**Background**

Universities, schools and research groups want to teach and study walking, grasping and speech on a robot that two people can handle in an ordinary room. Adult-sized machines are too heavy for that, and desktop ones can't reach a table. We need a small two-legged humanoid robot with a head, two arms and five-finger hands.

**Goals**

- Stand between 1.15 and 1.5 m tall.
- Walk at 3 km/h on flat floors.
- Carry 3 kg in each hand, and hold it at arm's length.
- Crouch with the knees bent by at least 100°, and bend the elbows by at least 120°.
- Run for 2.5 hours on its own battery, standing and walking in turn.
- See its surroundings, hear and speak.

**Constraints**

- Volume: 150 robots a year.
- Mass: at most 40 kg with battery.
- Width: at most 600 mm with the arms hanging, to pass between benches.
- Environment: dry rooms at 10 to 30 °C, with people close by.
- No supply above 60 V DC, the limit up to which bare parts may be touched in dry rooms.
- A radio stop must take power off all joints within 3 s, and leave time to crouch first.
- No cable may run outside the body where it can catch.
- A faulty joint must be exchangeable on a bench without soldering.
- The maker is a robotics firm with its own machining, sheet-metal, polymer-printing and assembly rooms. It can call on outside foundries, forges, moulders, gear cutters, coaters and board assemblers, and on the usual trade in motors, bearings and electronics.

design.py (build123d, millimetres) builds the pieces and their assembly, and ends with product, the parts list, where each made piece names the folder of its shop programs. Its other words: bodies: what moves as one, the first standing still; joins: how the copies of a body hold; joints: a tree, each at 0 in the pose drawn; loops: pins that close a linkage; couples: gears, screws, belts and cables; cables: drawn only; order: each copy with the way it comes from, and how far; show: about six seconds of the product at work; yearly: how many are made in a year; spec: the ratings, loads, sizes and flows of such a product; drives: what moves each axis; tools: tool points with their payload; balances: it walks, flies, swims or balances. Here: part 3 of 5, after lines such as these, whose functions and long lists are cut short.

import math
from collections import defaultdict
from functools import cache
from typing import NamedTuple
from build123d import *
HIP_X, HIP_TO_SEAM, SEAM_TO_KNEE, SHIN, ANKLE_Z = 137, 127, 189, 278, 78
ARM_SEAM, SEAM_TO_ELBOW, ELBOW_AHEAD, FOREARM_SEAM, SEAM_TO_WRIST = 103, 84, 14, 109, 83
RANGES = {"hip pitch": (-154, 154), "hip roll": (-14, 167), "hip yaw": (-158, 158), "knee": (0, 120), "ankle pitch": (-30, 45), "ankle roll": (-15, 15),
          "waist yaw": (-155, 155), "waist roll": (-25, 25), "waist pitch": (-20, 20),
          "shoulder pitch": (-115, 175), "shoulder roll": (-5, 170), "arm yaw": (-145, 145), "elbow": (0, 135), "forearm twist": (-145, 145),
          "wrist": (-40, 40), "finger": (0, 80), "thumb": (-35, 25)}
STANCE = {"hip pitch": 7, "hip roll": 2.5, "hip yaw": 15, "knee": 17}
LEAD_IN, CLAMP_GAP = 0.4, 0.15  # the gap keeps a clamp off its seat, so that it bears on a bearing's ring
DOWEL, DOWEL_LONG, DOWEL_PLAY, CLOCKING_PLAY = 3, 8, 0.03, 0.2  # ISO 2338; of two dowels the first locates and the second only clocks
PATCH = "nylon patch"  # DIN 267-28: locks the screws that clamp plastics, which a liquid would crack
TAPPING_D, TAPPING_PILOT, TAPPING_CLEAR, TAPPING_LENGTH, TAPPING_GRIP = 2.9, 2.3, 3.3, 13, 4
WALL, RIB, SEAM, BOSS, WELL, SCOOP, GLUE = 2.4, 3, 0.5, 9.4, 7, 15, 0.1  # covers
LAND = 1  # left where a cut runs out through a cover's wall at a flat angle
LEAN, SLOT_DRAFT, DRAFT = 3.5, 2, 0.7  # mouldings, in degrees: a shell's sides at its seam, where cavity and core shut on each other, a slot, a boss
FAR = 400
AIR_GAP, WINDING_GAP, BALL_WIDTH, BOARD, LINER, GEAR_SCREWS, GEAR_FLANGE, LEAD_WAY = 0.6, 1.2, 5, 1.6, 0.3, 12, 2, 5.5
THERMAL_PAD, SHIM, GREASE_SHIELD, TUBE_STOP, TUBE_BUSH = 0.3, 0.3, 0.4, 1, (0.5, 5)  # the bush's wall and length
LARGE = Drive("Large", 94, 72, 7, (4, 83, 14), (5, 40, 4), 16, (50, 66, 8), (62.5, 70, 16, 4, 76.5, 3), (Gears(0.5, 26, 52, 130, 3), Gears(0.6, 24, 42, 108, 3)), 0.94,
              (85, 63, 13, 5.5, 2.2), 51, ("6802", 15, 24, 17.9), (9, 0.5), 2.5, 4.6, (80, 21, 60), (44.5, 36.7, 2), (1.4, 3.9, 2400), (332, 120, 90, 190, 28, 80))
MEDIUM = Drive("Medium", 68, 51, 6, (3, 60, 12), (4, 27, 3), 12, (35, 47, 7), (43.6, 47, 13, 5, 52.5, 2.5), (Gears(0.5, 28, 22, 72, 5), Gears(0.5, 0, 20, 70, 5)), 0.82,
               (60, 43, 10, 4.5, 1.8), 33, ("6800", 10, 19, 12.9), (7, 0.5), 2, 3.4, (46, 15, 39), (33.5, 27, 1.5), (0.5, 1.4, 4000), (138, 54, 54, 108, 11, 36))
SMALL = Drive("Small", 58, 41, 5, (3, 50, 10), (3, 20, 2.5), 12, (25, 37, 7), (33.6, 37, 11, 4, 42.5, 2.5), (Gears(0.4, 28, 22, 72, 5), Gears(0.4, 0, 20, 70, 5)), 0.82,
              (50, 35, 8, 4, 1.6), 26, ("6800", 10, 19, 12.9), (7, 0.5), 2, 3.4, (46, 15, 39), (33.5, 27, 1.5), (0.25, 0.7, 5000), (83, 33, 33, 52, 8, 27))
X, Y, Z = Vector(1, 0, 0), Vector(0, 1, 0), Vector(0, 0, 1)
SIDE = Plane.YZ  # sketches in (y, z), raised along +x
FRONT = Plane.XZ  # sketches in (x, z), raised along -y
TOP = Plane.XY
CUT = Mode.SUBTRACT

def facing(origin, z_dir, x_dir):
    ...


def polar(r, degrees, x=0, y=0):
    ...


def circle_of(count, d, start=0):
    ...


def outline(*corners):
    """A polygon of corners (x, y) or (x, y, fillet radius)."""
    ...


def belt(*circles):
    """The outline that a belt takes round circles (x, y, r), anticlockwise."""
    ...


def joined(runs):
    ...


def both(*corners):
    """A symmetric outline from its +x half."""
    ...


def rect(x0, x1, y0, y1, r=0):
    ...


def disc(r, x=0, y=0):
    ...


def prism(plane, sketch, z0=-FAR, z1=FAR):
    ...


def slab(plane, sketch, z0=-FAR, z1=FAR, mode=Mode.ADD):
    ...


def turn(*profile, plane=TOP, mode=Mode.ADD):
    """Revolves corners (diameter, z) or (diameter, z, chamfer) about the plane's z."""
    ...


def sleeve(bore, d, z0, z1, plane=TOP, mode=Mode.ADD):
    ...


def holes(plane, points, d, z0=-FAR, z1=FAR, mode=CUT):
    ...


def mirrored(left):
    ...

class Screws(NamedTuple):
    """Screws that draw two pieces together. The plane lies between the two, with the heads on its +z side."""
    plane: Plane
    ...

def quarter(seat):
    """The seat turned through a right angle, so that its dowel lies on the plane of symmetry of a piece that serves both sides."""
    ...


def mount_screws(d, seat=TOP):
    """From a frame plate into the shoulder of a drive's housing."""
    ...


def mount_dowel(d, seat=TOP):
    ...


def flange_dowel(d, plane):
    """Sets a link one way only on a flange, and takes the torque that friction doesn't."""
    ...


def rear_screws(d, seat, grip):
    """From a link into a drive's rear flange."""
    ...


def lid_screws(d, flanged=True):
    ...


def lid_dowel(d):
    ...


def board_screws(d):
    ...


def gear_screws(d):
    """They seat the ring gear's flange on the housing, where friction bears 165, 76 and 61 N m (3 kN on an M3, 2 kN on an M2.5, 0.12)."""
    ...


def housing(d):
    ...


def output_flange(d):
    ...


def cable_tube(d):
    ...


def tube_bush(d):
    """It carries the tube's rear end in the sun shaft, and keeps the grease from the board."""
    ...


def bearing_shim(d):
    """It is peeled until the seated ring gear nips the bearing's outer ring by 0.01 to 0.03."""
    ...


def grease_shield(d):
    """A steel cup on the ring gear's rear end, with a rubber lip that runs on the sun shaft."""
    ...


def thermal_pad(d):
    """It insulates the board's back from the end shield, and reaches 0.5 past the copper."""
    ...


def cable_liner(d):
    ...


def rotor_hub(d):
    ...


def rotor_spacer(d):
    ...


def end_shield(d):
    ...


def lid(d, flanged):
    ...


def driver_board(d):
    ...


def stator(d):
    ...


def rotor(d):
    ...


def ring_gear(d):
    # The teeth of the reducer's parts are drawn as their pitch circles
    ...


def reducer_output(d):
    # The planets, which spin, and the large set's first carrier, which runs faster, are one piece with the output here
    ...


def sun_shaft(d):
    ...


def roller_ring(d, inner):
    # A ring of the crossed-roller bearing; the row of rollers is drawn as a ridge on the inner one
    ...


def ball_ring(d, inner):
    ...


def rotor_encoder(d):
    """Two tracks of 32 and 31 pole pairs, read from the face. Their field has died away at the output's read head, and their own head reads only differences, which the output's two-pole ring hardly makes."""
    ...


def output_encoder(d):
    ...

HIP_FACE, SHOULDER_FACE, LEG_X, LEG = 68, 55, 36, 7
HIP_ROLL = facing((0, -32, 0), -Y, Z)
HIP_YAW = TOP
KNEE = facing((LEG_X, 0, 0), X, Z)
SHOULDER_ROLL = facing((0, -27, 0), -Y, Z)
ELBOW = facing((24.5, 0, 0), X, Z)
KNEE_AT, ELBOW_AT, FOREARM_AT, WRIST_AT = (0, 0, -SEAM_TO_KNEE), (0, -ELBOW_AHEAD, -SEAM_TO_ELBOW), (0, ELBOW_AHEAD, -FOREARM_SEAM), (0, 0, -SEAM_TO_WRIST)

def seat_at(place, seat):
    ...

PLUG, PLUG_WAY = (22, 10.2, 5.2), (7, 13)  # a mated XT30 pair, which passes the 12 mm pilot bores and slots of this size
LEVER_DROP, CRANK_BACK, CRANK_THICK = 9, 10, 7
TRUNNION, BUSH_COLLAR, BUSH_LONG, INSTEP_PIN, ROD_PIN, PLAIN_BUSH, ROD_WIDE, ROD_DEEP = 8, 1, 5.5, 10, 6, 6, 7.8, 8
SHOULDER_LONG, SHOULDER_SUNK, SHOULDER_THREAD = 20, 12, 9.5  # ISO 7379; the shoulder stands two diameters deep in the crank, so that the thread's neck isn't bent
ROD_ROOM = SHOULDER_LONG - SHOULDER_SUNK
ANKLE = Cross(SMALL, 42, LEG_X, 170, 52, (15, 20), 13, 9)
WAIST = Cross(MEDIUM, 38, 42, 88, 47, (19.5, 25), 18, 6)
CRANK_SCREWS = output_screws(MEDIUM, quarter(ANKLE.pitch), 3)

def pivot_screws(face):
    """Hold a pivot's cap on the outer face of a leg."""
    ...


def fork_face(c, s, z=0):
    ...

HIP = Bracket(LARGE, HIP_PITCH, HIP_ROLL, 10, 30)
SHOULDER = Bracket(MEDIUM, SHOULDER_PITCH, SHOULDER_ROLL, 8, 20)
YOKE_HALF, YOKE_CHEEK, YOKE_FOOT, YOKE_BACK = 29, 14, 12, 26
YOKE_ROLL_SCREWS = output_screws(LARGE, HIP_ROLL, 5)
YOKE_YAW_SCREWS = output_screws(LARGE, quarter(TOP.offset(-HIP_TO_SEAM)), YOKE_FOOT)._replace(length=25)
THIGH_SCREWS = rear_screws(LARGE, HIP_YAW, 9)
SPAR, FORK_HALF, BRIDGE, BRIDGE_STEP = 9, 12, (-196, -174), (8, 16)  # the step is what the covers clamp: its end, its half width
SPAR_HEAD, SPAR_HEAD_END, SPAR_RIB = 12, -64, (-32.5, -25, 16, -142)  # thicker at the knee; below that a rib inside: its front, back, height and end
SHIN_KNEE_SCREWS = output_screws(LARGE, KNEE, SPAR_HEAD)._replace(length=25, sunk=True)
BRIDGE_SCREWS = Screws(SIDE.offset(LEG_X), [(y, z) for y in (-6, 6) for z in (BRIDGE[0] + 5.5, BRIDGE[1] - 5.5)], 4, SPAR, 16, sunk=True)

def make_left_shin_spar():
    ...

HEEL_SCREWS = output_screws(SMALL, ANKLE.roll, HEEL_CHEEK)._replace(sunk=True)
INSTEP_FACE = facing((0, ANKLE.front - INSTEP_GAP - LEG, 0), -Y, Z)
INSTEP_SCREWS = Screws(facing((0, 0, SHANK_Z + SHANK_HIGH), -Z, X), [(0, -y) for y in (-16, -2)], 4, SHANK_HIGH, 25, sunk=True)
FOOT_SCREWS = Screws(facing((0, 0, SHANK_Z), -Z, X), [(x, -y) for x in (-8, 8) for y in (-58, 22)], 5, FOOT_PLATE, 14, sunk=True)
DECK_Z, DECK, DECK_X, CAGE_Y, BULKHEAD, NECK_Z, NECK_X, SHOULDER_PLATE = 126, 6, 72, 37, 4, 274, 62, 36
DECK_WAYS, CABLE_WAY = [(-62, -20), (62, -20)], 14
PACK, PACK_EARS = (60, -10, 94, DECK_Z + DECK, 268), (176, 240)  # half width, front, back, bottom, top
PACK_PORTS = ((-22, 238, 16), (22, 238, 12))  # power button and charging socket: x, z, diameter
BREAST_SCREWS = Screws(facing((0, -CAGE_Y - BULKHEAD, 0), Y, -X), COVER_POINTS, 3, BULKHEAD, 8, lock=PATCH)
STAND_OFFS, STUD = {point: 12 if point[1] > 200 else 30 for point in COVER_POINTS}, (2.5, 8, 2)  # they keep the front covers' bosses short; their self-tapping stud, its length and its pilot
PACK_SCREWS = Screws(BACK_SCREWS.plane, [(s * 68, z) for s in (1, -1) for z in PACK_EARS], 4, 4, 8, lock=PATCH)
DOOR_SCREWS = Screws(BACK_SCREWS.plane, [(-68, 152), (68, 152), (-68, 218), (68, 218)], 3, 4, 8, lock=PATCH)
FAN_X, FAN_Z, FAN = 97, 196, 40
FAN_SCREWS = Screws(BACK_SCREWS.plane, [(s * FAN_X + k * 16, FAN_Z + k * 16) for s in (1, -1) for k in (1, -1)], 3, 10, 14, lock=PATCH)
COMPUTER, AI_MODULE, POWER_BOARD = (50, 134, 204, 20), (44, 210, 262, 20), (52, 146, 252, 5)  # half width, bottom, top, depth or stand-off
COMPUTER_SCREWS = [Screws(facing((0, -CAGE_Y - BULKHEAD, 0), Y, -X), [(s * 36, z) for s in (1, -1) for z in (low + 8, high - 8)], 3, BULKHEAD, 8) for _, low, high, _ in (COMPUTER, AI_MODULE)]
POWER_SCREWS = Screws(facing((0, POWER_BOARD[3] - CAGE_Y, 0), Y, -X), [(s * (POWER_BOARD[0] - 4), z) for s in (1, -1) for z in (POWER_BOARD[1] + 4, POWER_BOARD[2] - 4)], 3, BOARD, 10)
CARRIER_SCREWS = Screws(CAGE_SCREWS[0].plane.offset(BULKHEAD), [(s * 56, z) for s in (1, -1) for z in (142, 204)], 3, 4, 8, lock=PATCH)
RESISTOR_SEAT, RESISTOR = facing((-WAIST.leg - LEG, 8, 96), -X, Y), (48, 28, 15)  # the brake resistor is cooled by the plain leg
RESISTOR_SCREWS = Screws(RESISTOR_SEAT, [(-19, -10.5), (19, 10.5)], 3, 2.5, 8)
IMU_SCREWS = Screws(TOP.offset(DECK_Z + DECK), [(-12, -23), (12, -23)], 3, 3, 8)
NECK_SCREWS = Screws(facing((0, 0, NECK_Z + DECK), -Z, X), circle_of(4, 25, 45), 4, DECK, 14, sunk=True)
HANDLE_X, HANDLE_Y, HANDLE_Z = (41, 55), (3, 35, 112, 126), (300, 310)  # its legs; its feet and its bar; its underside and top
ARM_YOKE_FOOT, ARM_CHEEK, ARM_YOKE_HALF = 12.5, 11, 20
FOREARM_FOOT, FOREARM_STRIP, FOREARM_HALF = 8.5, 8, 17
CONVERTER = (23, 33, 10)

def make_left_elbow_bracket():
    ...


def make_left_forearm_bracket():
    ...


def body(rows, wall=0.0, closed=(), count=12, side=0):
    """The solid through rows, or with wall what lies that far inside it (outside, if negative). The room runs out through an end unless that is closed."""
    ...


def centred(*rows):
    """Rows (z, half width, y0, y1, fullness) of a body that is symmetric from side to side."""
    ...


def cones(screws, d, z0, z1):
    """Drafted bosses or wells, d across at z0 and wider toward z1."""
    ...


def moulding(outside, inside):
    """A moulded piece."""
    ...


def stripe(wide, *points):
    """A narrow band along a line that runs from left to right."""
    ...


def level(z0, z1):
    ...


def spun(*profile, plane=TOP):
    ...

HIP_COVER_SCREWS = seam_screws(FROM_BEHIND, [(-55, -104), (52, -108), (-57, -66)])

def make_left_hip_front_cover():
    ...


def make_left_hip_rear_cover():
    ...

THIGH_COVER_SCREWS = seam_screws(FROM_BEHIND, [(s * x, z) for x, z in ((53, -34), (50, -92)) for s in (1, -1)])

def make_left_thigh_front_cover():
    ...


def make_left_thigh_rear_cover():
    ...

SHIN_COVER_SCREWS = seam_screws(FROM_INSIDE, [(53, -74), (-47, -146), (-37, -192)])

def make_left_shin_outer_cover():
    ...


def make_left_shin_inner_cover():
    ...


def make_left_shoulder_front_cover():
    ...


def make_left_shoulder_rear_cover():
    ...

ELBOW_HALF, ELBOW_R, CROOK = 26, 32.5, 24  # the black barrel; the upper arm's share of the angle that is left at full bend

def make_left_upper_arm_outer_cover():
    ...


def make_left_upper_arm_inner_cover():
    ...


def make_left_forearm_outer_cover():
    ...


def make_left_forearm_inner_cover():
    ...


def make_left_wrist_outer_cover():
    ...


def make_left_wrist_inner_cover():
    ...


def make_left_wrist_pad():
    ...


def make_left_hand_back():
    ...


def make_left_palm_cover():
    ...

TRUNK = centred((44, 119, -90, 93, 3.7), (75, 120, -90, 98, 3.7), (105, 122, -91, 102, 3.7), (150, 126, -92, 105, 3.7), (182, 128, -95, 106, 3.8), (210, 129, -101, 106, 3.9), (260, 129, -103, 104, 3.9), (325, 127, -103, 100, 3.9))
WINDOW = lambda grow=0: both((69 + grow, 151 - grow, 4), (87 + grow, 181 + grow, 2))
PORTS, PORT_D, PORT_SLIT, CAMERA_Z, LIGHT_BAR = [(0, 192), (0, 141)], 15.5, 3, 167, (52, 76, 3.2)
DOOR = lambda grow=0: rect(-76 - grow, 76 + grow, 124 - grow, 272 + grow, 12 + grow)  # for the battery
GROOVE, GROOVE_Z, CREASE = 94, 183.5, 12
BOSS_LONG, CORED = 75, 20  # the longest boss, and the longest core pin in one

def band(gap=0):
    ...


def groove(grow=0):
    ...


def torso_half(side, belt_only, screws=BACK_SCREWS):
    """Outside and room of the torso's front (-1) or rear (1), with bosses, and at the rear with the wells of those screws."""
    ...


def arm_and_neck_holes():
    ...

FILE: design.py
def chest_form():
    outside, room = torso_half(-1, False)
    lines = [prism(FRONT, stripe(1, (s * 85, 179.5), (s * 106, 186), (s * 123, 198)), 40, 110) - body(TRUNK, 0.5, (), 14, -1) for s in (1, -1)]  # from the window to each arm
    dimple = Pos(0, -135.5, 126) * Solid.revolve(joined([[Vector(-30, 0)], [Vector(-30, 43.5), Vector(0, 45), Vector(30, 43.5)], [Vector(30, 0)]]), 360, Axis.X)
    with BuildPart() as inside:
        add(room - groove(WALL))
        arm_and_neck_holes()
        slab(FRONT, WINDOW(), 60, FAR)
        holes(FRONT, PORTS, PORT_D, 60, FAR, Mode.ADD)
        slab(FRONT, rect(-PORT_SLIT / 2, PORT_SLIT / 2, PORTS[1][1], PORTS[0][1]), 60, FAR)
    return outside - groove() - dimple - lines - prism(FRONT, band()), inside.part


def fan_duct(x):
    """A tube on the back cover's inside that ends just over a fan, so that it can only blow out through the vents"""
    tip, spread = FAN_SCREWS.grip + 0.5, 2 * BOSS_LONG * math.tan(math.radians(DRAFT))
    return spun((FAN - 3, tip), (FAN - 1, tip), (FAN - 1 + spread, tip + BOSS_LONG), (FAN - 3 - spread, tip + BOSS_LONG), plane=facing((x, CAGE_Y + BULKHEAD, FAN_Z), Y, X))


def back_form():
    outside, room = torso_half(1, False)
    with BuildPart() as inside:
        add(room.cut(fan_duct(FAN_X), fan_duct(-FAN_X)))
        arm_and_neck_holes()
        slab(FRONT, DOOR(), -FAR, -CAGE_Y)
        add(Solid.make_loft([(FRONT.offset(-y) * rect(-HANDLE_X[1] - gap, HANDLE_X[1] + gap, HANDLE_Z[0] - gap, HANDLE_Z[1] + gap, gap)).wire() for y, gap in ((45, 1.6), (95, 0.6))], ruled=True))  # the handle comes out here
        for s in (1, -1):
            for z in range(-15, 16, 5):
                long = math.sqrt((FAN / 2 - 2.8) ** 2 - (abs(z) + 0.6) ** 2)
                add(Solid.make_loft([(FRONT.offset(-y) * Pos(s * FAN_X, 0) * light_outline(long + draft, FAN_Z + z, 1.7 + draft)).wire() for y, draft in ((65, 0.35), (108, -0.2))], ruled=True))  # vents
    return outside - prism(FRONT, band()), inside.part


def light_outline(half_long, z, r):
    return rect(-half_long, half_long, z - r, z + r, r - 0.2)


def belt_form(side):
    outside, room = torso_half(side, True)
    with BuildPart() as inside:
        add(room)
        if side < 0:
            slab(FRONT, light_outline(*LIGHT_BAR), 60, FAR)
            slab(FRONT, light_outline(14, 33, 1.5), 60, FAR)  # the speaker's slot
            add(cones(BREAST_SCREWS._replace(plane=FRONT, points=[(s * x, z) for s in (1, -1) for x, z in ((96, 33), (84, 19))]), 4.5, 80, 40))  # vents
    reach = TRUNK[2][4]
    edges = Solid.make_loft([(FRONT.offset(-side * y) * band(SEAM + y * math.tan(math.radians(DRAFT)))).wire() for y in (0, reach)], ruled=True)
    return outside & edges, inside.part


def make_chest_cover():
    return moulding(*chest_form())


def make_back_cover():
    return moulding(*back_form())


def make_belt_front_cover():
    return moulding(*belt_form(-1))


def make_belt_rear_cover():
    return moulding(*belt_form(1))


def make_battery_door():
    outside, room = torso_half(1, False, DOOR_SCREWS)
    with BuildPart() as part:
        add(outside)
        slab(FRONT, DOOR(-SEAM), -FAR, -CAGE_Y, Mode.INTERSECT)
        add(room, mode=CUT)
        for x, z, d in PACK_PORTS:
            holes(FRONT, [(x, z)], d + 2)
    return part.part


def sensor_window_form():
    ring = prism(FRONT, disc(12.5, 0, CAMERA_Z) - disc(11, 0, CAMERA_Z), 80, 110) - body(TRUNK, 0.5, (), 14, -1)  # round the middle lens
    return body(TRUNK, 0, (), 14, -1) - ring, body(TRUNK, WALL, (), 14, -1)


def make_sensor_window():
    with BuildPart() as part:
        add(moulding(*sensor_window_form()))
        slab(FRONT, WINDOW(-GLUE), 30, FAR, Mode.INTERSECT)
    return part.part


def make_chest_light_guide():
    with BuildPart() as part:
        add(body(TRUNK, 0, (), 14, -1))
        slab(FRONT, light_outline(LIGHT_BAR[0] - GLUE, LIGHT_BAR[1], LIGHT_BAR[2] - GLUE), 30, FAR, Mode.INTERSECT)
        add(body(TRUNK, 4, (), 14, -1), mode=CUT)
    return part.part


# Head, from the chin
HEAD_HIGH = 182
HEAD = centred((0, 54, -77, 52, 2.5), (22, 61, -83, 64, 2.55), (52, 69, -88, 80, 2.5), (87, 75, -89, 93, 2.4), (112, 76, -85, 96, 2.3), (137, 70, -75, 89, 2.2), (157, 57, -60, 73, 2.1), (172, 38, -40, 50, 2), (180, 17, -17, 24, 2), (HEAD_HIGH, 5, -3, 9, 2))
HEAD_LIGHT, HEAD_LIGHT_FACE = (36, 89, 2.5), (-89, -82.5)  # half length, height, half width; the face at its middle and at its ends
HEAD_PLATE_Z, HEAD_PLATE, LUG = 14, 4, (10, 12)  # a lug's width and height
VISOR_TILT, CROWN_SEAM = 30, (28, 135)  # the visor leaves its mould so far upward
VISOR_PULL = Vector(0, *polar(1, 180 - VISOR_TILT))
JAW = outline((-FAR, -20), (-FAR, -1), (-60, -1), (2, 11), (10, 30), (FAR, 36), (FAR, -20))
VISOR_SCREWS = Screws(facing((0, 0, HEAD_PLATE_Z + HEAD_PLATE), -Z, X), [(-26, 60), (26, 60)], TAPPING_D, HEAD_PLATE, TAPPING_LENGTH)
NAPE_SCREWS = VISOR_SCREWS._replace(points=[(-44, 14), (44, 14)])
HEAD_SCREWS = Screws(TOP.offset(HEAD_PLATE_Z), NECK_SCREWS.points, 4, HEAD_PLATE, 12)
CAMERA_POST_SCREWS = Screws(VISOR_SCREWS.plane, [(-14, 42), (14, 42)], TAPPING_D, HEAD_PLATE, TAPPING_LENGTH)


def ear(grow=0):
    """From the side: what lies behind the visor's seam."""
    corner = polar(grow, 150 - VISOR_TILT / 2, *CROWN_SEAM)
    return outline((-40 - grow, -FAR), (-40 - grow, 0), (-44 - grow, 100, 30), (-8, corner[1], 30), (*corner, 20), polar(FAR, 90 - VISOR_TILT, *corner), (FAR, -FAR))


def head_light(grow=0):
    """The light's slot through the visor. It runs along the mould's pull, and is bowed so that it lies level on the face."""
    (half_long, z, r), (middle, ends), reach = HEAD_LIGHT, HEAD_LIGHT_FACE, 12
    plane, sag = facing((0, middle, z), VISOR_PULL, X), (ends - middle) * VISOR_PULL.Z
    with BuildPart() as slot:
        for way in (-1, 1):
            with BuildSketch(plane.offset(way * reach)):
                SlotArc(Edge.make_three_point_arc((r - half_long, sag), (0, 0), (half_long - r, sag)), 2 * (grow - r * VISOR_PULL.Y + way * reach * math.tan(math.radians(SLOT_DRAFT))))
        loft(ruled=True)
    return slot.part


def make_visor():
    with BuildPart() as part:
        add(body(HEAD, count=18))
        add(body(HEAD, WALL, ("top",), 18), mode=CUT)
        slab(SIDE, JAW, mode=CUT)
        slab(SIDE, ear(SEAM), mode=CUT)
        add(head_light(), mode=CUT)
    return part.part


def make_visor_bracket():  # glued into the chin, so that no boss marks the visor
    low, (wide, high) = HEAD_PLATE_Z + HEAD_PLATE, LUG
    with BuildPart() as part:
        slab(FRONT, rect(-FAR, FAR, low, low + 2 * high), 50, FAR)
        add(body(HEAD, WALL + RIB, ("top",), 18), mode=CUT)
        for x, y in VISOR_SCREWS.points:
            slab(TOP, rect(x - wide / 2, x + wide / 2, -FAR, wide / 2 - y), low, low + high)
        add(body(HEAD, WALL + GLUE, ("top",), 18), mode=Mode.INTERSECT)
        VISOR_SCREWS.tap()
    return part.part


def make_rear_head_shell():
    low, (wide, high) = HEAD_PLATE_Z + HEAD_PLATE, LUG
    lugs = [prism(TOP, rect(*sorted((x - math.copysign(wide / 2, x), 4 * x)), -y - wide / 2, wide / 2 - y), low, low + high) for x, y in NAPE_SCREWS.points]
    with BuildPart() as part:
        add(body(HEAD, count=18))
        add(body(HEAD, WALL, ("top",), 18).cut(*lugs), mode=CUT)
        slab(SIDE, JAW, mode=CUT)
        slab(SIDE, ear(), mode=Mode.INTERSECT)
        NAPE_SCREWS.tap()
        holes(SIDE, [polar(22, a, 22, 84) for a in range(-110, -9, 20)], 3)  # the microphones listen through these
    return part.part


def make_head_light_guide():
    with BuildPart() as part:
        add(head_light(-GLUE))
        add(body(HEAD, count=18), mode=Mode.INTERSECT)
        add(body(HEAD, 4, ("top",), 18), mode=CUT)
    return part.part


# ---- Neck, and what head and chest hold
HEAD_Z, NECK_D = 311, 33
NECK_TOP = HEAD_Z + HEAD_PLATE_Z
COLLAR_ROWS = centred((291, 46, -54, 48, 2.6), (302, 37, -36, 47, 2.6), (312, 35, -28, 47, 2.8), (326, 38, -32, 51, 3.2), (346, 40, -32, 61, 3.4))
CARRIER_Y, CAMERA_Y, HEAD_LIGHT_Y = -CAGE_Y - BULKHEAD - 27, -48, -68
CAMERA_SCREWS = Screws(facing((0, CARRIER_Y, 0), Y, -X), [(-22, CAMERA_Z), (22, CAMERA_Z)], 3, 3, 8, lock=PATCH)
HEAD_CAMERA_SCREWS = Screws(facing((0, CAMERA_Y, 0), Y, -X), [(-22, 61), (22, 61)], 3, 3, 8, lock=PATCH)
SONAR, SONAR_FACES = (14, 18), (GROOVE, 91.5)  # the ultrasonic sensors' faces lie open, flush with the chest
SPEAKER_Z, MICROPHONE_Z, STOP_X = 108, 98, -30
SPEAKER_D = 36  # outside diameter
SPEAKER_H = 5.5  # depth over all
SPEAKER_RIM = 2.4  # width of the gasket on the rim
SPEAKER_RIM_H = 0.7  # gasket thickness
SPEAKER_TRAY = 3  # basket depth, rim to floor
SPEAKER_FLOOR = 29  # diameter of the basket's floor
SPEAKER_CUP = 16  # magnet cup diameter
SPEAKER_VENT = 3  # vents in the floor

USB_GRIP, USB_SHELL, TIE_STRAP = (10.4, 5.4, 18), (8.25, 2.4, 6.65), (3.6, 1.2)  # USB Type-C; the grip passes the neck's 12 mm bush
side_port = lambda x, y, z: facing((x, y, z), -X, Z)
CHEST_CAMERA_PORT, HEAD_CAMERA_PORT, MICROPHONE_PORT = side_port(-45, CARRIER_Y - 7, CAMERA_Z), facing((0, CAMERA_Y, 61), Y, X), facing((0, 2, 3), Y, X)
MAIN_PORT, VISION_PORTS = side_port(-COMPUTER[0], -50, CAMERA_Z), [side_port(-AI_MODULE[0], -50, z) for z in (243, 229)]  # on the sides, where a hand reaches them while the chest is open
CHEST_PORTS = [("Chest depth camera", CHEST_CAMERA_PORT), ("Main computer", MAIN_PORT), *(("Vision computer", port) for port in VISION_PORTS)]


def usb_shell(port):
    wide, high, long = USB_SHELL
    return prism(port, rect(-wide / 2, wide / 2, -high / 2, high / 2, 1.15), -long, 0)


def make_neck_post():
    with BuildPart() as part:
        turn((CABLE_WAY, NECK_Z + DECK, LEAD_IN), (NECK_D, NECK_Z + DECK, LEAD_IN), (NECK_D, NECK_TOP, LEAD_IN), (CABLE_WAY, NECK_TOP, LEAD_IN))
        NECK_SCREWS.tap()
        HEAD_SCREWS.moved(Pos(0, 0, HEAD_Z)).tap()
    return part.part


def make_neck_collar():
    with BuildPart() as part:
        add(body(COLLAR_ROWS, count=8))
        add(body(COLLAR_ROWS, 2, (), 8), mode=CUT)
        slab(TOP, rect(-FAR, FAR, -FAR, 24), NECK_TOP - 0.5, FAR, CUT)
        add(body(COLLAR_ROWS, 1, (), 8) & level(303, 309))
        holes(TOP, [(0, 0)], NECK_D + 2 * GLUE)
        for s in (1, -1):
            slab(TOP, rect(*sorted((s * (HANDLE_X[0] - 0.5), s * FAR)), HANDLE_Y[0] - 0.5, FAR), 0, HANDLE_Z[1] + 0.5, CUT)  # the handle's feet stand here
        extrude(part.faces().group_by(Axis.Z)[0].sort_by(Axis.Y)[0], amount=LAND)  # a hem under the skirt's flat front
    return part.part


def make_head_plate():
    with BuildPart() as part:
        slab(TOP, both((33, -67, 6), (49, -24, 6), (49, -7, 4), (18, 20, 8)), HEAD_PLATE_Z, HEAD_PLATE_Z + HEAD_PLATE)
        holes(TOP, [(0, 0)], CABLE_WAY)
        for screws in (HEAD_SCREWS, VISOR_SCREWS, NAPE_SCREWS, CAMERA_POST_SCREWS):
            screws.clear()
    return part.part


def make_camera_bracket():
    low = HEAD_PLATE_Z + HEAD_PLATE
    with BuildPart() as part:
        slab(FRONT, both((20, low), (20, 34), (30, 46), (30, MICROPHONE_Z)), -CAMERA_Y - 3, -CAMERA_Y)
        slab(TOP, rect(-20, 20, CAMERA_Y, CAMERA_Y + 12), low, low + 12)
        slab(TOP, rect(-30, 30, CAMERA_Y, 4, 1), MICROPHONE_Z - 3, MICROPHONE_Z)
        slab(TOP, rect(-28, 28, HEAD_LIGHT_Y, CAMERA_Y), HEAD_LIGHT[1] - 5.5, HEAD_LIGHT[1] + 5.5)
        CAMERA_POST_SCREWS.tap()
        HEAD_CAMERA_SCREWS.clear()
        slab(HEAD_CAMERA_PORT, rect(-7, 7, -4.5, 4.5, 2), 0, 4, CUT)  # the plugs pass here
        holes(FRONT, [(8, HEAD_LIGHT[1])], 7)
    return part.part


def make_sensor_carrier():
    with BuildPart() as part:
        slab(FRONT, both((52, 68, 4), (30, 92, 6), (30, 122, 6), (61, 134, 4), (61, 210, 4)), -CARRIER_Y - 3, -CARRIER_Y)
        holes(CARRIER_SCREWS.plane, CARRIER_SCREWS.points, 9.6, 0, 25, Mode.ADD)
        for port, face in zip(PORTS, SONAR_FACES):
            holes(FRONT, [port], SONAR[0], -CARRIER_Y, face - SONAR[1], Mode.ADD)
        for s in (1, -1):
            for low, high in ((134, 152), (182, 204)):
                slab(FRONT, rect(s * 29 - 17, s * 29 + 17, low, high, 4), mode=CUT)  # air for the main computer's blower
        CARRIER_SCREWS.clear(FAR)
        CAMERA_SCREWS.clear()
        holes(FRONT, [*PORTS, (-22, LIGHT_BAR[1])], 8)  # the leads' small plugs pass here
        holes(FRONT, [(0, SPEAKER_Z)], SPEAKER_D - 2 * SPEAKER_RIM)
    return part.part


def camera(screws, half_wide, deep, port):
    z, y = screws.points[0][1], -screws.plane.origin.Y
    with BuildPart() as part:
        slab(FRONT, rect(-half_wide, half_wide, z - 12, z + 12, 6), y, y + deep)
        holes(FRONT, [(14 - half_wide, z), (half_wide - 14, z)], 12, y + deep, y + deep + 2, Mode.ADD)
        screws.tap(through=6)
        add(usb_shell(port), mode=CUT)
    return part.part


def make_chest_depth_camera():
    return camera(CAMERA_SCREWS, 45, 17, CHEST_CAMERA_PORT)


def make_head_stereo_camera():
    return camera(HEAD_CAMERA_SCREWS, 32, 26, HEAD_CAMERA_PORT)


def make_ultrasonic_sensor():
    with BuildPart() as part:
        turn((0, 0), (SONAR[0], 0), (*SONAR, 0.8), (0, SONAR[1]))
    return part.part

def make_speaker_basket():
    a, b, g = SPEAKER_D / 2 - SPEAKER_RIM - 0.8, SPEAKER_FLOOR / 2, -SPEAKER_RIM_H
    with BuildPart() as basket:
        with BuildSketch(Plane.XZ):  # 0.5 mm sheet, pressed to a tray with a flat rim
            with BuildLine():
                Polyline((0, -SPEAKER_TRAY), (b, -SPEAKER_TRAY), (a, g), (SPEAKER_D / 2, g), (SPEAKER_D / 2, g - 0.5), (a + 0.5, g - 0.5), (b + 0.4, -SPEAKER_TRAY - 0.5), (0, -SPEAKER_TRAY - 0.5), close=True)
            make_face()
        revolve(axis=Axis.Z)
        with PolarLocations((SPEAKER_CUP + SPEAKER_FLOOR) / 4, 6):
            Cylinder(SPEAKER_VENT / 2, 100, mode=Mode.SUBTRACT)
        with Locations((0, 0, -SPEAKER_H)):
            Cylinder(SPEAKER_CUP / 2, SPEAKER_H - SPEAKER_TRAY, align=(Align.CENTER, Align.CENTER, Align.MIN))  # the magnet in its cup
        fillet(basket.edges().group_by(Axis.Z)[0], 0.5)
    return basket.part


def make_speaker_cone():
    a, g, c = SPEAKER_D / 2 - SPEAKER_RIM, -SPEAKER_RIM_H, SPEAKER_CUP * 0.36
    roll, low = 0.07 * SPEAKER_D, -SPEAKER_TRAY + 0.6
    with BuildPart() as cone:
        with BuildSketch(Plane.XZ):  # rim, roll, cone and dome: one curve drawn twice, 0.25 mm apart
            with BuildLine():
                for up in (0, 0.25):
                    Line((a - 0.02, g + up), (a - 0.8, g + up))
                    ThreePointArc((a - 0.8, g + up), (a - 0.8 - roll / 2, g + up + 0.1 * roll), (a - 0.8 - roll, g + up))
                    Line((a - 0.8 - roll, g + up), (c, low + up))
                    ThreePointArc((c, low + up), (c / 2, low + up + 0.19 * c), (0, low + up + 0.25 * c))
                Line((a - 0.02, g), (a - 0.02, g + 0.25))
                Line((0, low + 0.25 * c), (0, low + 0.25 * c + 0.25))
            make_face()
        revolve(axis=Axis.Z)
    return cone.part


def make_speaker_gasket():
    with BuildPart() as gasket:
        Cylinder(SPEAKER_D / 2, SPEAKER_RIM_H, align=(Align.CENTER, Align.CENTER, Align.MAX))
        Cylinder(SPEAKER_D / 2 - SPEAKER_RIM, SPEAKER_RIM_H, align=(Align.CENTER, Align.CENTER, Align.MAX), mode=Mode.SUBTRACT)
    return gasket.part


def make_speaker_terminals():
    wide = (SPEAKER_FLOOR - SPEAKER_CUP) / 2 - 0.6
    with BuildPart() as terminals:
        with Locations((0, -(SPEAKER_FLOOR + SPEAKER_CUP) / 4, -SPEAKER_TRAY - 0.5)):
            Box(SPEAKER_CUP * 0.38, wide, 0.6, align=(Align.CENTER, Align.CENTER, Align.MAX))
        with Locations((-SPEAKER_CUP * 0.1, -(SPEAKER_FLOOR + SPEAKER_CUP) / 4, -SPEAKER_TRAY - 1.1), (SPEAKER_CUP * 0.1, -(SPEAKER_FLOOR + SPEAKER_CUP) / 4, -SPEAKER_TRAY - 1.1)):
            Cylinder(min(wide, SPEAKER_CUP * 0.2) * 0.4, 0.2, align=(Align.CENTER, Align.CENTER, Align.MAX))  # solder
    return terminals.part


def make_microphone_array():
    with BuildPart() as part:
        slab(TOP, rect(-28, 28, -44, 2, 8), 0, 6)
        add(usb_shell(MICROPHONE_PORT), mode=CUT)
    return part.part


def light_bar(half_long, deep):
    with BuildPart() as part:
        slab(FRONT, rect(-half_long, half_long, -4, 4, 1), 0, deep)
    return part.part


def make_chest_light_bar():
    return light_bar(48, 15)


def make_head_light_bar():
    return light_bar(30, 8)


def computer(size, screws, ports):
    half_wide, low, high, deep = size
    back, blower = CAGE_Y + BULKHEAD, (half_wide - 21, high - 18)
    with BuildPart() as part:
        slab(FRONT, rect(-half_wide, half_wide, low, high, 4), back, back + deep)
        for x in range(6 - half_wide, half_wide - 40, 6):
            slab(FRONT, rect(x, x + 3, -FAR, FAR), back + deep - 7, FAR, CUT)  # fins of its heat sink
        sleeve(14, 30, back + deep - 7, FAR, FRONT.shift_origin((blower[0], 0, blower[1])), CUT)  # its own blower, whose blades aren't drawn
        screws.tap(through=6)
        add([usb_shell(port) for port in ports], mode=CUT)
    return part.part


def make_main_computer():
    return computer(COMPUTER, COMPUTER_SCREWS[0], [MAIN_PORT])


def make_vision_computer():
    return computer(AI_MODULE, COMPUTER_SCREWS[1], VISION_PORTS)


def make_power_board():
    half_wide, low, high, _ = POWER_BOARD
    with BuildPart() as part:
        slab(TOP, rect(-half_wide, half_wide, low, high, 3), 0, BOARD)
        holes(TOP, POWER_SCREWS.points, 3.2)
    return part.part


def make_board_spacer():
    with BuildPart() as part:
        sleeve(3.2, 6, -POWER_BOARD[3], 0)
    return part.part


def stand_off(long):
    with BuildPart() as part:
        slab(TOP, outline(*circle_of(6, 5.5 / math.cos(math.pi / 6))), -long, 0)
        turn((0, -long), (STUD[0], -long), (STUD[0], -long - STUD[1], 0.5), (0, -long - STUD[1]))
        holes(TOP, [(0, 0)], BREAST_SCREWS.m, -7, 0)
    return part.part


def make_long_stand_off():
    return stand_off(30)


def make_short_stand_off():
    return stand_off(12)


def make_usb_plug():
    wide, high, long = USB_GRIP
    with BuildPart() as part:
        slab(TOP, rect(-wide / 2, wide / 2, -high / 2, high / 2, 2.5), 0, long)
        add(usb_shell(TOP))
    return part.part


def make_ankle_cable_tie():
    r, hump = SMALL.cup / 2, (SMALL.cup / 2 + LEG_CORE, 0, LEG_CORE + 0.3)
    with BuildPart() as part:
        slab(TOP, belt((0, 0, r + TIE_STRAP[1]), (*hump[:2], hump[2] + TIE_STRAP[1])), -TIE_STRAP[0] / 2, TIE_STRAP[0] / 2)
        slab(TOP.rotated((0, 0, -60)), rect(r, r + 4.6, -3.2, 3.2), -3.1, 3.1)  # its head
        slab(TOP, belt((0, 0, r), hump), mode=CUT)
    return part.part


def make_cable_bush():
    with BuildPart() as part:
        turn((CABLE_WAY - 2, 1, LEAD_IN), (CABLE_WAY + 2, 1), (CABLE_WAY + 2, 0), (CABLE_WAY - GLUE, 0), (CABLE_WAY - GLUE, -DECK - 1, LEAD_IN), (CABLE_WAY - 2, -DECK - 1, LEAD_IN))
    return part.part


def make_inertial_unit():
    with BuildPart() as part:
        slab(TOP, rect(-16, 16, -30, -16, 2), DECK_Z + DECK, DECK_Z + DECK + 3)
        slab(TOP, rect(-8, 8, -30, -16, 1), DECK_Z + DECK, DECK_Z + DECK + 9)
        IMU_SCREWS.clear()
    return part.part


def make_stop_receiver():
    with BuildPart() as part:
        slab(TOP, rect(-10, 10, -9, 9, 2), 0, 9)
    return part.part


def make_brake_resistor():
    long, wide, high = RESISTOR
    with BuildPart() as part:
        slab(TOP, rect(-long / 2, long / 2, -wide / 2, wide / 2, 2), 0, RESISTOR_SCREWS.grip)
        slab(SIDE, rect(-7, 7, 1, high, 3), -long / 2, long / 2)
        RESISTOR_SCREWS._replace(plane=TOP).clear()
    return part.part


def make_hand_converter():
    wide, long, high = CONVERTER
    with BuildPart() as part:
        slab(TOP, rect(-wide / 2, wide / 2, -long / 2, long / 2, 1.5), 0, high)
    return part.part


def make_trunk_plug():
    # Plug and socket are drawn mated, and without the small CAN plug that lies behind them in the same sleeve
    long, wide, high = PLUG
    with BuildPart() as part:
        slab(SIDE, rect(-wide / 2, wide / 2, 0, high, 0.8), -long / 2, long / 2)
        slab(TOP, rect(-0.2, 0.2, -FAR, FAR), high - 0.4, FAR, CUT)
    return part.part


def make_battery_pack():
    half_wide, front, back, low, high = PACK
    ear = CAGE_Y + BULKHEAD
    with BuildPart() as part:
        slab(FRONT, rect(-half_wide, half_wide, low + 1, high, 7), -back, -front)
        for z in PACK_EARS:
            slab(FRONT, rect(-74, 74, z - 8, z + 8, 3), -ear - PACK_SCREWS.grip, -ear)
        for x, z, d in PACK_PORTS:
            holes(FRONT, [(x, z)], d, -back, -back - 10, Mode.ADD)
        slab(SIDE, rect(back - 12, FAR, 190, 212, 4), -35, 35, CUT)  # grip
        PACK_SCREWS.clear()
    return part.part


def make_fan():
    with BuildPart() as part:
        slab(TOP, rect(-FAN / 2, FAN / 2, -FAN / 2, FAN / 2, 3), 0, FAN_SCREWS.grip)
        sleeve(20, FAN - 2, 0, FAN_SCREWS.grip, mode=CUT)
        with PolarLocations(14.5, 7):
            with Locations((0, 0, FAN_SCREWS.grip / 2)):
                Box(10.5, 0.8, 9, rotation=(45, 0, 0))
        holes(TOP, [(a, b) for a in (-16, 16) for b in (-16, 16)], 3.4)
    return part.part


# ---- The drives' pieces in their three sizes
def make_large_drive_housing():
    return housing(LARGE)


def make_large_output_bearing_outer_ring():
    return roller_ring(LARGE, inner=False)


def make_large_output_bearing_inner_ring():
    return roller_ring(LARGE, inner=True)


def make_large_output_flange():
    return output_flange(LARGE)


def make_large_ring_gear():
    return ring_gear(LARGE)


def make_large_planet_carriers():
    return reducer_output(LARGE)


def make_large_sun_shaft():
    return sun_shaft(LARGE)


def make_large_rotor_hub():
    return rotor_hub(LARGE)


def make_large_rotor_spacer():
    return rotor_spacer(LARGE)


def make_large_motor_rotor():
    return rotor(LARGE)


def make_large_motor_stator():
    return stator(LARGE)


def make_large_end_shield():
    return end_shield(LARGE)


def make_bearing_6802_outer_ring():
    return ball_ring(LARGE, inner=False)


def make_bearing_6802_inner_ring():
    return ball_ring(LARGE, inner=True)


def make_large_rotor_encoder_ring():
    return rotor_encoder(LARGE)


def make_large_cable_tube():
    return cable_tube(LARGE)


def make_large_tube_bush():
    return tube_bush(LARGE)


def make_large_bearing_shim():
    return bearing_shim(LARGE)


def make_large_grease_shield():
    return grease_shield(LARGE)


def make_large_thermal_pad():
    return thermal_pad(LARGE)


def make_large_cable_liner():
    return cable_liner(LARGE)


def make_large_output_encoder_ring():
    return output_encoder(LARGE)


def make_large_driver_board():
    return driver_board(LARGE)


def make_large_drive_lid():
    return lid(LARGE, flanged=False)


def make_medium_drive_housing():
    return housing(MEDIUM)


def make_medium_output_bearing_outer_ring():
    return roller_ring(MEDIUM, inner=False)


def make_medium_output_bearing_inner_ring():
    return roller_ring(MEDIUM, inner=True)


def make_medium_output_flange():
    return output_flange(MEDIUM)


def make_medium_ring_gear():
    return ring_gear(MEDIUM)


def make_medium_output_gear():
    return reducer_output(MEDIUM)


def make_medium_sun_shaft():
    return sun_shaft(MEDIUM)


def make_medium_rotor_hub():
    return rotor_hub(MEDIUM)


def make_medium_rotor_spacer():
    return rotor_spacer(MEDIUM)


def make_medium_motor_rotor():
    return rotor(MEDIUM)


def make_medium_motor_stator():
    return stator(MEDIUM)


def make_medium_end_shield():
    return end_shield(MEDIUM)


def make_bearing_6800_outer_ring():
    return ball_ring(SMALL, inner=False)


def make_bearing_6800_inner_ring():
    return ball_ring(SMALL, inner=True)


def make_medium_rotor_encoder_ring():
    return rotor_encoder(MEDIUM)


def make_medium_cable_tube():
    return cable_tube(MEDIUM)


def make_medium_tube_bush():
    return tube_bush(MEDIUM)


def make_medium_bearing_shim():
    return bearing_shim(MEDIUM)


def make_medium_grease_shield():
    return grease_shield(MEDIUM)


def make_medium_cable_liner():
    return cable_liner(MEDIUM)


def make_medium_output_encoder_ring():
    return output_encoder(MEDIUM)


def make_small_driver_board():
    return driver_board(SMALL)


def make_medium_rear_flange():
    return lid(MEDIUM, flanged=True)


def make_medium_drive_lid():
    return lid(MEDIUM, flanged=False)


def make_large_rear_flange():
    return lid(LARGE, flanged=True)


def make_small_drive_housing():
    return housing(SMALL)


def make_small_output_bearing_outer_ring():
    return roller_ring(SMALL, inner=False)


def make_small_output_bearing_inner_ring():
    return roller_ring(SMALL, inner=True)


def make_small_output_flange():
    return output_flange(SMALL)


def make_small_ring_gear():
    return ring_gear(SMALL)


def make_small_output_gear():
    return reducer_output(SMALL)


def make_small_sun_shaft():
    return sun_shaft(SMALL)


def make_small_rotor_hub():
    return rotor_hub(SMALL)


def make_small_rotor_spacer():
    return rotor_spacer(SMALL)


def make_small_motor_rotor():
    return rotor(SMALL)


def make_small_motor_stator():
    return stator(SMALL)


def make_small_end_shield():
    return end_shield(SMALL)


def make_small_rotor_encoder_ring():
    return rotor_encoder(SMALL)


def make_small_cable_tube():
    return cable_tube(SMALL)


def make_small_tube_bush():
    return tube_bush(SMALL)


def make_small_bearing_shim():
    return bearing_shim(SMALL)


def make_small_grease_shield():
    return grease_shield(SMALL)


def make_small_thermal_pad():
    return thermal_pad(SMALL)


def make_small_cable_liner():
    return cable_liner(SMALL)


def make_small_output_encoder_ring():
    return output_encoder(SMALL)


def make_small_rear_flange():
    return lid(SMALL, flanged=True)


def make_small_drive_lid():
    return lid(SMALL, flanged=False)


# ---- Right-hand pieces
def make_right_thigh_front_cover():
    return mirrored(make_left_thigh_front_cover())


def make_right_thigh_rear_cover():
    return mirrored(make_left_thigh_rear_cover())


def make_right_shin_spar():
    return mirrored(make_left_shin_spar())


def make_right_shin_outer_cover():
    return mirrored(make_left_shin_outer_cover())


def make_right_shin_inner_cover():
    return mirrored(make_left_shin_inner_cover())


def make_right_hip_front_cover():
    return mirrored(make_left_hip_front_cover())


def make_right_hip_rear_cover():
    return mirrored(make_left_hip_rear_cover())


def make_right_elbow_bracket():
    return mirrored(make_left_elbow_bracket())


def make_right_upper_arm_outer_cover():
    return mirrored(make_left_upper_arm_outer_cover())


def make_right_upper_arm_inner_cover():
    return mirrored(make_left_upper_arm_inner_cover())


def make_right_forearm_bracket():
    return mirrored(make_left_forearm_bracket())


def make_right_forearm_outer_cover():
    return mirrored(make_left_forearm_outer_cover())


def make_right_forearm_inner_cover():
    return mirrored(make_left_forearm_inner_cover())


def make_right_wrist_outer_cover():
    return mirrored(make_left_wrist_outer_cover())


def make_right_wrist_inner_cover():
    return mirrored(make_left_wrist_inner_cover())


def make_right_wrist_pad():
    return mirrored(make_left_wrist_pad())


def make_right_hand_back():
    return mirrored(make_left_hand_back())


def make_right_palm_cover():
    return mirrored(make_left_palm_cover())


def make_right_shoulder_front_cover():
    return mirrored(make_left_shoulder_front_cover())


def make_right_shoulder_rear_cover():
    return mirrored(make_left_shoulder_rear_cover())


# ---- Assembly: each link takes its pieces in the order in which they are fitted
# Where the plugs between two drives are stuck: the plane's x runs from the supply outward
PELVIS_PLUG = facing((HIP_FACE + LARGE.shoulder, -32, 66), -X, Z)  # at the frame's open front; both its leads have 60 mm free
HIP_PLUG, SHOULDER_PLUG = (facing((x, b.roll.origin.Y + b.drive.length, 0), Y, X) for b, x in ((HIP, -25), (SHOULDER, -18)))
YOKE_PLUG = facing((0, HIP_ROLL.origin.Y - YOKE_CHEEK, -26), -Y, -Z)
KNEE_PLUG = facing((LEG_X - LARGE.length, 0, 27 - SEAM_TO_KNEE), -X, -Z)
SPAR_PLUG = facing((LEG_X + SPAR, CRANK_BACK, SPAR_HEAD_END - 20), X, -Z)
BRIDGE_PLUG = facing((-15, 0, BRIDGE[1]), Z, X)
WAIST_PLUG = facing((-WAIST.leg, CRANK_BACK, WAIST.rise - 20), X, -Z)
ARM_PLUG = facing((0, SHOULDER_ROLL.origin.Y - ARM_CHEEK, -19), -Y, -Z)
ELBOW_PLUG = facing((-4, -ELBOW_AHEAD, ELBOW_R - SEAM_TO_ELBOW), Z, -X)
FOREARM_PLUG = facing((ELBOW.origin.X + FOREARM_STRIP, 5, -19), X, (0, 5, -19))
ANKLE_TIE = Plane(ANKLE.roll.location * Pos(0, 0, 3.5 - SMALL.flanged) * Rot(0, 0, 30))
PLACES, BODIES, USED_SCREWS = defaultdict(list), defaultdict(list), {}
JOINS, JOINTS, LOOPS, COUPLES, DRIVES, CABLES, TOOLS, ORDER = [], [], [], [], [], [], [], []
CLEAR = 160  # how far a piece is drawn back to be free


def rounded(v):
    return [round(c, 4) for c in v]


class Link:
    """A rigid body. It is laid out as a left one, and reflected if side is -1."""

    def __init__(self, name, frame, side=0):
        self.side, self.frame = side, frame
        self.hand = {1: "left ", -1: "right ", 0: ""}[side]
        self.name = self.hand + name

    def point(self, p):
        return self.flip((self.frame * Pos(*p)).position)

    def way(self, v):
        return self.flip((self.frame * Pos(*v)).position - self.frame.position)

    def flip(self, v):
        return rounded((-v.X if self.side < 0 else v.X, v.Y, v.Z))

    def within(self, place):
        """The same body, measured from another origin."""
        view = Link("", self.frame * (place.location if isinstance(place, Plane) else place), self.side)
        view.name = self.name
        return view

    def put(self, piece, place=Location(), twin="y"):
        """Places a copy. On the right it is the mirrored piece, or the same one turned over the plane of symmetry that twin names."""
        at = Plane(self.frame * place)
        if piece.startswith("Left"):
            piece, twin = piece.replace("Left", self.hand.strip().title()), "x"
        if self.side < 0:
            over = lambda v, keep: Vector(-v.X, v.Y, v.Z) * (1 if keep else -1)
            at = Plane(over(at.origin, True), x_dir=over(at.x_dir, twin != "x"), z_dir=over(at.z_dir, twin != "z"))
        PLACES[piece].append(at.location)
        BODIES[self.name].append(f"{piece}-{len(PLACES[piece])}")
        return BODIES[self.name][-1]

    def bring(self, steps, copies, way, travel=CLEAR):
        steps.append({"put": [copies] if isinstance(copies, str) else copies, **({"from": self.way(way), "travel": travel} if steps else {})})
        return copies

    def fit(self, steps, piece, way=Z, place=Location(), twin="y", travel=CLEAR, **joins):
        copy = self.bring(steps, self.put(piece, place, twin), way, travel)
        JOINS.extend([copy, other, how] for how, other in joins.items())
        return copy

    def screw(self, steps, *sets):
        for screws in sets:
            USED_SCREWS[screws.piece] = screws
            self.bring(steps, [self.put(screws.piece, screws.plane.location * Pos(x, y, screws.grip)) for x, y in screws.points], screws.plane.z_dir, screws.length + 30)

    def dowel(self, steps, dowels, host):
        pins = self.bring(steps, [self.put(dowels.piece, dowels.plane.location * Pos(x, y, -DOWEL_LONG / 2)) for x, y in dowels.points], dowels.plane.z_dir, 20)
        JOINS.extend([copy, host, "press"] for copy in pins)

    def plug(self, steps, seat, host, way=None):
        self.fit(steps, "Trunk plug", way or seat.z_dir, seat.location, glue=host)  # by foam tape

    def hook(self, steps, copy, off, way, travel=CLEAR):
        """Brings a copy in along way, and then home on its dowels; off is the way in which it leaves them."""
        steps.append({"put": [copy], "path": [self.way(off * (DOWEL_LONG / 2 + 0.5)), self.way(way * travel)]})

    def hinge(self, joint, name, at, axis, angle=0, limits=None):
        """The next link, turned through angle about an axis of this one."""
        at = at if isinstance(at, Location) else Pos(*at)
        child, seat = Link(name, self.frame * at * Location((0, 0, 0), tuple(axis), angle), self.side), self.within(at)
        JOINTS.append({"name": self.hand + joint, "type": "hinge", "on": self.name, "moves": child.name, "at": seat.point((0, 0, 0)), "axis": seat.way(axis * (self.side or 1)),
                       **({"range": [round(end - angle, 1) for end in limits]} if limits else {})})
        return child

    def axis(self, joint, name, at, axis, pose):
        return self.hinge(joint, name, at, axis, pose.get(joint, 0), RANGES[joint])


def group(name, steps):
    ORDER.append({"group": name, "steps": steps})
    return "@" + name


def module(d, joint, case, out, sense=1, flanged=False, crank=None):
    """Builds one drive aside. case and out are the links of its housing and of its flange, both measured from its output face."""
    spin = case.hinge(f"{joint} rotor", f"{joint} rotor", (0, 0, 0), Z)
    name, size, steps = case.hand + joint, d.name, []
    part = lambda link, piece, way=-Z, **joins: link.fit(steps, f"{size} {piece}", way, travel=70, **joins)
    shell = part(case, "drive housing")
    case.dowel(steps, lid_dowel(d), shell)
    if not flanged:
        case.dowel(steps, mount_dowel(d), shell)
    _, inner = case.bring(steps, [case.put(f"{size} output bearing outer ring"), out.put(f"{size} output bearing inner ring")], -Z, 70)
    main, steps = steps, []
    flange = part(out, "output flange", press=inner)  # bearing seats have their nominal size and grip lightly; the output screws clamp this ring
    tube = part(out, "cable tube", glue=flange)
    built, steps = group(f"{name} flange group", steps), main
    out.bring(steps, built, Z, 70)
    if d.stepped:
        planets = part(out, d.output_part, press=inner)
    part(case, "bearing shim")
    ring = part(case, "ring gear")
    case.screw(steps, gear_screws(d))
    if not d.stepped:
        planets = part(out, d.output_part, press=inner)
    part(case, "grease shield", press=ring)
    coils = part(case, "motor stator", glue=shell)

    main, steps = steps, []  # the rotor is pressed together on its own, and guided into the cured stator on a mandrel
    sun = part(spin, "sun shaft")
    spin.fit(steps, f"{size} tube bush", -Z, travel=20, press=sun)
    hub = part(spin, "rotor hub", press=sun)  # on a straight knurl, which is drawn smooth
    magnets = part(spin, "motor rotor", glue=hub)
    part(spin, "rotor spacer")
    balls = [case.bring(steps, [case.put(f"Bearing {d.ball_bearing[0]} outer ring", at), spin.put(f"Bearing {d.ball_bearing[0]} inner ring", at)], -Z, 30) for at in (Pos(0, 0, d.balls + BALL_WIDTH), Pos(0, 0, d.balls))]
    shield = part(case, "end shield")
    for outer_ring, inner_ring in balls:
        JOINS.extend([[outer_ring, shield, "glue"], [inner_ring, sun, "press"]])
    part(spin, "rotor encoder ring", glue=sun)
    built, steps = group(f"{name} rotor group", steps), main
    case.bring(steps, built, -Z, 70)

    part(out, "cable liner", Z, glue=tube)
    part(out, "output encoder ring", glue=tube)
    board, seat = "Large" if d is LARGE else "Small", board_screws(d).plane
    case.fit(steps, f"{board} thermal pad", -Z, seat.location, travel=30)
    case.fit(steps, f"{board} driver board", -Z, seat.offset(THERMAL_PAD).location, travel=30)
    case.screw(steps, board_screws(d))
    cover = part(case, "rear flange" if flanged else "drive lid")
    case.screw(steps, lid_screws(d, flanged))
    if flanged:
        case.dowel(steps, flange_dowel(d, rear_screws(d, TOP, 0).plane), cover)
    drive_leads(d, case, drop=joint != "ankle roll")
    gain = d.ratio * d.efficiency
    COUPLES.append({"follows": spin.name, "drive": case.hand + (crank or joint), "ratio": sense * d.ratio, "between": [sun, planets], "unit": True})
    DRIVES.append({"joint": name, "by": [coils, magnets], "rated": round(d.torque[0] * gain, 1), "peak": round(d.torque[1] * gain), "speed": round(d.torque[2] * 6 / d.ratio), "brake": False})
    return group(f"{name} drive", steps), shell, cover


def mounted(steps, d, joint, link, place, out):
    """A drive whose nose sits at place in a plate of link, and whose flange carries out. Gives its housing and its lid."""
    drive, shell, cover = module(d, joint, link.within(place), out)
    link.bring(steps, drive, -place.z_dir)
    link.screw(steps, mount_screws(d, place))
    return shell, cover


def covers(steps, link, piece, halves, screws, grips):
    """Two half covers, screwed together round what they grip."""
    plain = link.fit(steps, piece.format(halves[0]), -screws.plane.z_dir, clamp=grips)
    link.fit(steps, piece.format(halves[1]), screws.plane.z_dir, clamp=grips)
    link.screw(steps, screws)
    return plain


def roll_bracket(b, kind, joint, link, child, plug):
    steps = []
    frame = link.fit(steps, f"{kind} bracket", twin="z")
    link.fit(steps, f"{kind} dish", -X, twin="z", glue=frame)
    link.bring(ORDER, group(f"{link.name} bracket", steps), X)
    link.screw(ORDER, b.screws)
    _, cap = mounted(ORDER, b.drive, joint, link, quarter(b.roll), child.within(b.roll))
    link.plug(ORDER, plug, cap)
    cover = link.fit(ORDER, f"{kind} barrel", Y, glue=frame)
    link.fit(ORDER, f"{kind} tongue", X + Z, glue=cover)


def cradle_group(c, kind, joint, link, other, sense):
    steps = []
    frame = link.fit(steps, f"{kind} cradle", twin="x")
    for s in (1, -1):
        link.fit(steps, "Trunnion bush", X * s, facing((s * c.cheek, 0, 0), X * -s, Y).location, press=frame, travel=30)
    if c is ANKLE:
        link.fit(steps, "Instep bush", -Y, FRONT.offset(-c.front - PLAIN_BUSH / 2).location, press=frame, travel=30)
    drive, _, cap = module(c.drive, joint, link.within(c.roll), other.within(c.roll), sense, True)
    link.bring(steps, drive, Y)
    link.screw(steps, c.cradle_screws)
    if c is ANKLE:  # it takes the trunk's pull off the board's pads
        tie = link.put("Ankle cable tie", ANKLE_TIE.location, "z")
        steps.append({"put": [tie], "in_place": "tied"})
        JOINS.append([tie, cap, "tie"])
    return frame, group(f"{link.name} group", steps)


def parallelogram(c, joint, fork, cradle_link, angle):
    """Crank and rod of a pitch axis; fork is measured from the cross. Gives the two new links."""
    crank = fork.hinge(f"{joint} crank", f"{joint} crank", c.crank_at, -X, angle)
    lean = math.degrees(math.atan2(CRANK_BACK, c.rise))
    rod_link = crank.hinge(f"{joint} rod", f"{joint} rod", (c.rod_x, *c.lever_end), X, angle)
    LOOPS.append({"between": [rod_link.name, cradle_link.name], "at": cradle_link.point((c.rod_x, *c.lever_end)), "axis": cradle_link.way(X)})
    return crank, rod_link.within(Rot(-lean, 0, 0))


def crank_drive(steps, c, kind, joint, fork, crank):
    arm = crank.within(Pos(c.rod_x, 0, 0) * Rot(LEVER_DROP, 0, 0))
    fork.bring(steps, module(MEDIUM, joint, fork.within(seat_at(c.crank_at, c.pitch)), arm.within(CRANK_SCREWS.plane), 1, True, f"{joint} crank")[0], -X)
    fork.screw(steps, c.leg_screws)
    arm.fit(steps, f"{kind} crank", -X, twin="z")
    arm.screw(steps, CRANK_SCREWS)


def close_rod(order, c, kind, crank, rod_link, cradle_link, frame):
    steps, flat = [], rod_link.within(facing((0, 0, 0), X, -Y))
    bar = flat.fit(steps, f"{kind} rod", twin="z")
    for y in (0, math.hypot(CRANK_BACK, c.rise)):
        flat.fit(steps, "Rod bush", Z, Pos(0, y, 0), press=bar, travel=20)
    rod_link.bring(order, group(f"{rod_link.name} group", steps), -Y)
    crank.fit(order, "Crank shoulder screw, thread lock", X, SIDE.location * Pos(*c.lever_end, c.rod_x - ROD_ROOM / 2 - SHOULDER_SUNK), travel=60)
    cradle_link.fit(order, f"{kind} rod pin", X, SIDE.location * Pos(*c.lever_end, -c.lug[1]), press=frame, travel=70)


def pivoted(steps, link, piece, face):
    link.fit(steps, piece, face.z_dir, face.location, travel=30)
    link.screw(steps, pivot_screws(face))


def standing():
    """Ankle angles that lay the sole flat, and the height of the hips."""
    shin = Rot(-STANCE["hip pitch"], -STANCE["hip roll"], STANCE["hip yaw"]) * Pos(0, 0, -HIP_TO_SEAM - SEAM_TO_KNEE) * Rot(STANCE["knee"], 0, 0) * Pos(0, 0, -SHIN)
    up = Plane(shin).to_local_coords(shin.position + Z)
    return {**STANCE, "ankle pitch": math.degrees(math.atan2(up.Y, up.Z)), "ankle roll": math.degrees(math.asin(up.X))}, ANKLE_Z - shin.position.Z


LEG_POSE, HIP_Z = standing()


def leg_links(pelvis):
    hip = pelvis.axis("hip pitch", "hip", (HIP_X, 0, 0), -X, LEG_POSE)
    yoke = hip.axis("hip roll", "thigh yoke", (0, 0, 0), -Y, LEG_POSE)
    thigh = yoke.axis("hip yaw", "thigh", (0, 0, -HIP_TO_SEAM), Z, LEG_POSE)
    shin = thigh.axis("knee", "shin", KNEE_AT, X, LEG_POSE)
    ankle = shin.axis("ankle pitch", "ankle", (0, 0, -SHIN), -X, LEG_POSE)
    return hip, yoke, thigh, shin, ankle, ankle.axis("ankle roll", "foot", (0, 0, 0), Y, LEG_POSE)


def leg(hip, yoke, thigh, shin, ankle, foot):
    """The leg is built aside, hung on the hip's roll drive and closed there."""
    limb = []
    yoke_frame = yoke.fit(limb, "Thigh yoke", twin="x")
    drive, yaw_shell, _ = module(LARGE, "hip yaw", thigh.within(HIP_YAW), yoke.within(YOKE_YAW_SCREWS.plane), -1, True)
    thigh.bring(limb, drive, -Z)
    yoke.screw(limb, YOKE_YAW_SCREWS)
    thigh.fit(limb, "Thigh frame", -Z)
    thigh.screw(limb, THIGH_SCREWS)
    knee_shell, knee_lid = mounted(limb, LARGE, "knee", thigh, seat_at(KNEE_AT, KNEE), shin.within(KNEE))
    thigh.fit(limb, "Knee barrel", -X, seat_at(KNEE_AT, KNEE).location, glue=knee_shell, travel=80)
    thigh.plug(limb, KNEE_PLUG, knee_lid)
    front = covers(limb, thigh, "Left thigh {} cover", ("front", "rear"), THIGH_COVER_SCREWS, yaw_shell)
    thigh.fit(limb, "Knee pad", -Y, twin="x", glue=front)

    fork, steps = shin.within(Pos(0, 0, -SHIN)), []
    crank, rod_link = parallelogram(ANKLE, "ankle pitch", fork, ankle, LEG_POSE["ankle pitch"])
    spar = shin.fit(steps, "Left shin spar")
    pivoted(steps, fork, "Fork pivot", fork_face(ANKLE, 1))
    crank_drive(steps, ANKLE, "Ankle", "ankle pitch", fork, crank)
    frame, cradled = cradle_group(ANKLE, "Ankle", "ankle roll", ankle, foot, 1)
    shin.bring(steps, cradled, -X)
    inner = []
    fork_leg = shin.fit(inner, "Shin fork leg")
    pivoted(inner, fork, "Fork pivot", fork_face(ANKLE, -1))
    shin.bring(steps, group(f"{shin.name} fork leg", inner), -X)
    shin.screw(steps, BRIDGE_SCREWS)
    shin.plug(steps, SPAR_PLUG, spar)
    shin.plug(steps, BRIDGE_PLUG, fork_leg, Y)
    shin.bring(limb, group(f"{shin.name} group", steps), X)
    shin.screw(limb, SHIN_KNEE_SCREWS)
    foot.fit(limb, "Heel post", Y, twin="x")
    foot.screw(limb, HEEL_SCREWS)
    foot.fit(limb, "Instep post", -Y, twin="x")
    pivoted(limb, foot, "Instep pivot", INSTEP_FACE)
    foot.screw(limb, INSTEP_SCREWS)
    close_rod(limb, ANKLE, "Ankle", crank, rod_link, ankle, frame)
    outer = covers(limb, shin, "Left shin {} cover", ("outer", "inner"), SHIN_COVER_SCREWS, fork_leg)
    shin.fit(limb, "Shin pad", -Y - Z * 0.2, twin="x", glue=outer)

    steps = []
    sole = foot.fit(steps, "Midsole", twin="x")
    foot.fit(steps, "Foot plate", twin="x", glue=sole)
    upper = foot.fit(steps, "Shoe upper", twin="x", glue=sole)
    foot.fit(steps, "Heel counter", Y, twin="x", glue=upper)
    foot.fit(steps, "Toe cap", -Y, twin="x", glue=upper)
    for piece, s in (("Shoe strap left", 1), ("Shoe strap right", -1)):
        foot.fit(steps, piece, X * s * foot.side, twin="x", glue=sole)
    foot.bring(limb, group(f"{foot.name} shoe", steps), -Z)
    foot.screw(limb, FOOT_SCREWS)
    foot.fit(limb, "Tread", -Z, Pos(0, 0, -ANKLE_Z), twin="x", glue=sole)

    roll_bracket(HIP, "Hip", "hip roll", hip, yoke, HIP_PLUG)
    yoke.bring(ORDER, group(f"{yoke.hand}leg", limb), -Y)
    yoke.screw(ORDER, YOKE_ROLL_SCREWS)
    yoke.plug(ORDER, YOKE_PLUG, yoke_frame)
    covers(ORDER, yoke, "Left hip {} cover", ("front", "rear"), HIP_COVER_SCREWS, yoke_frame)
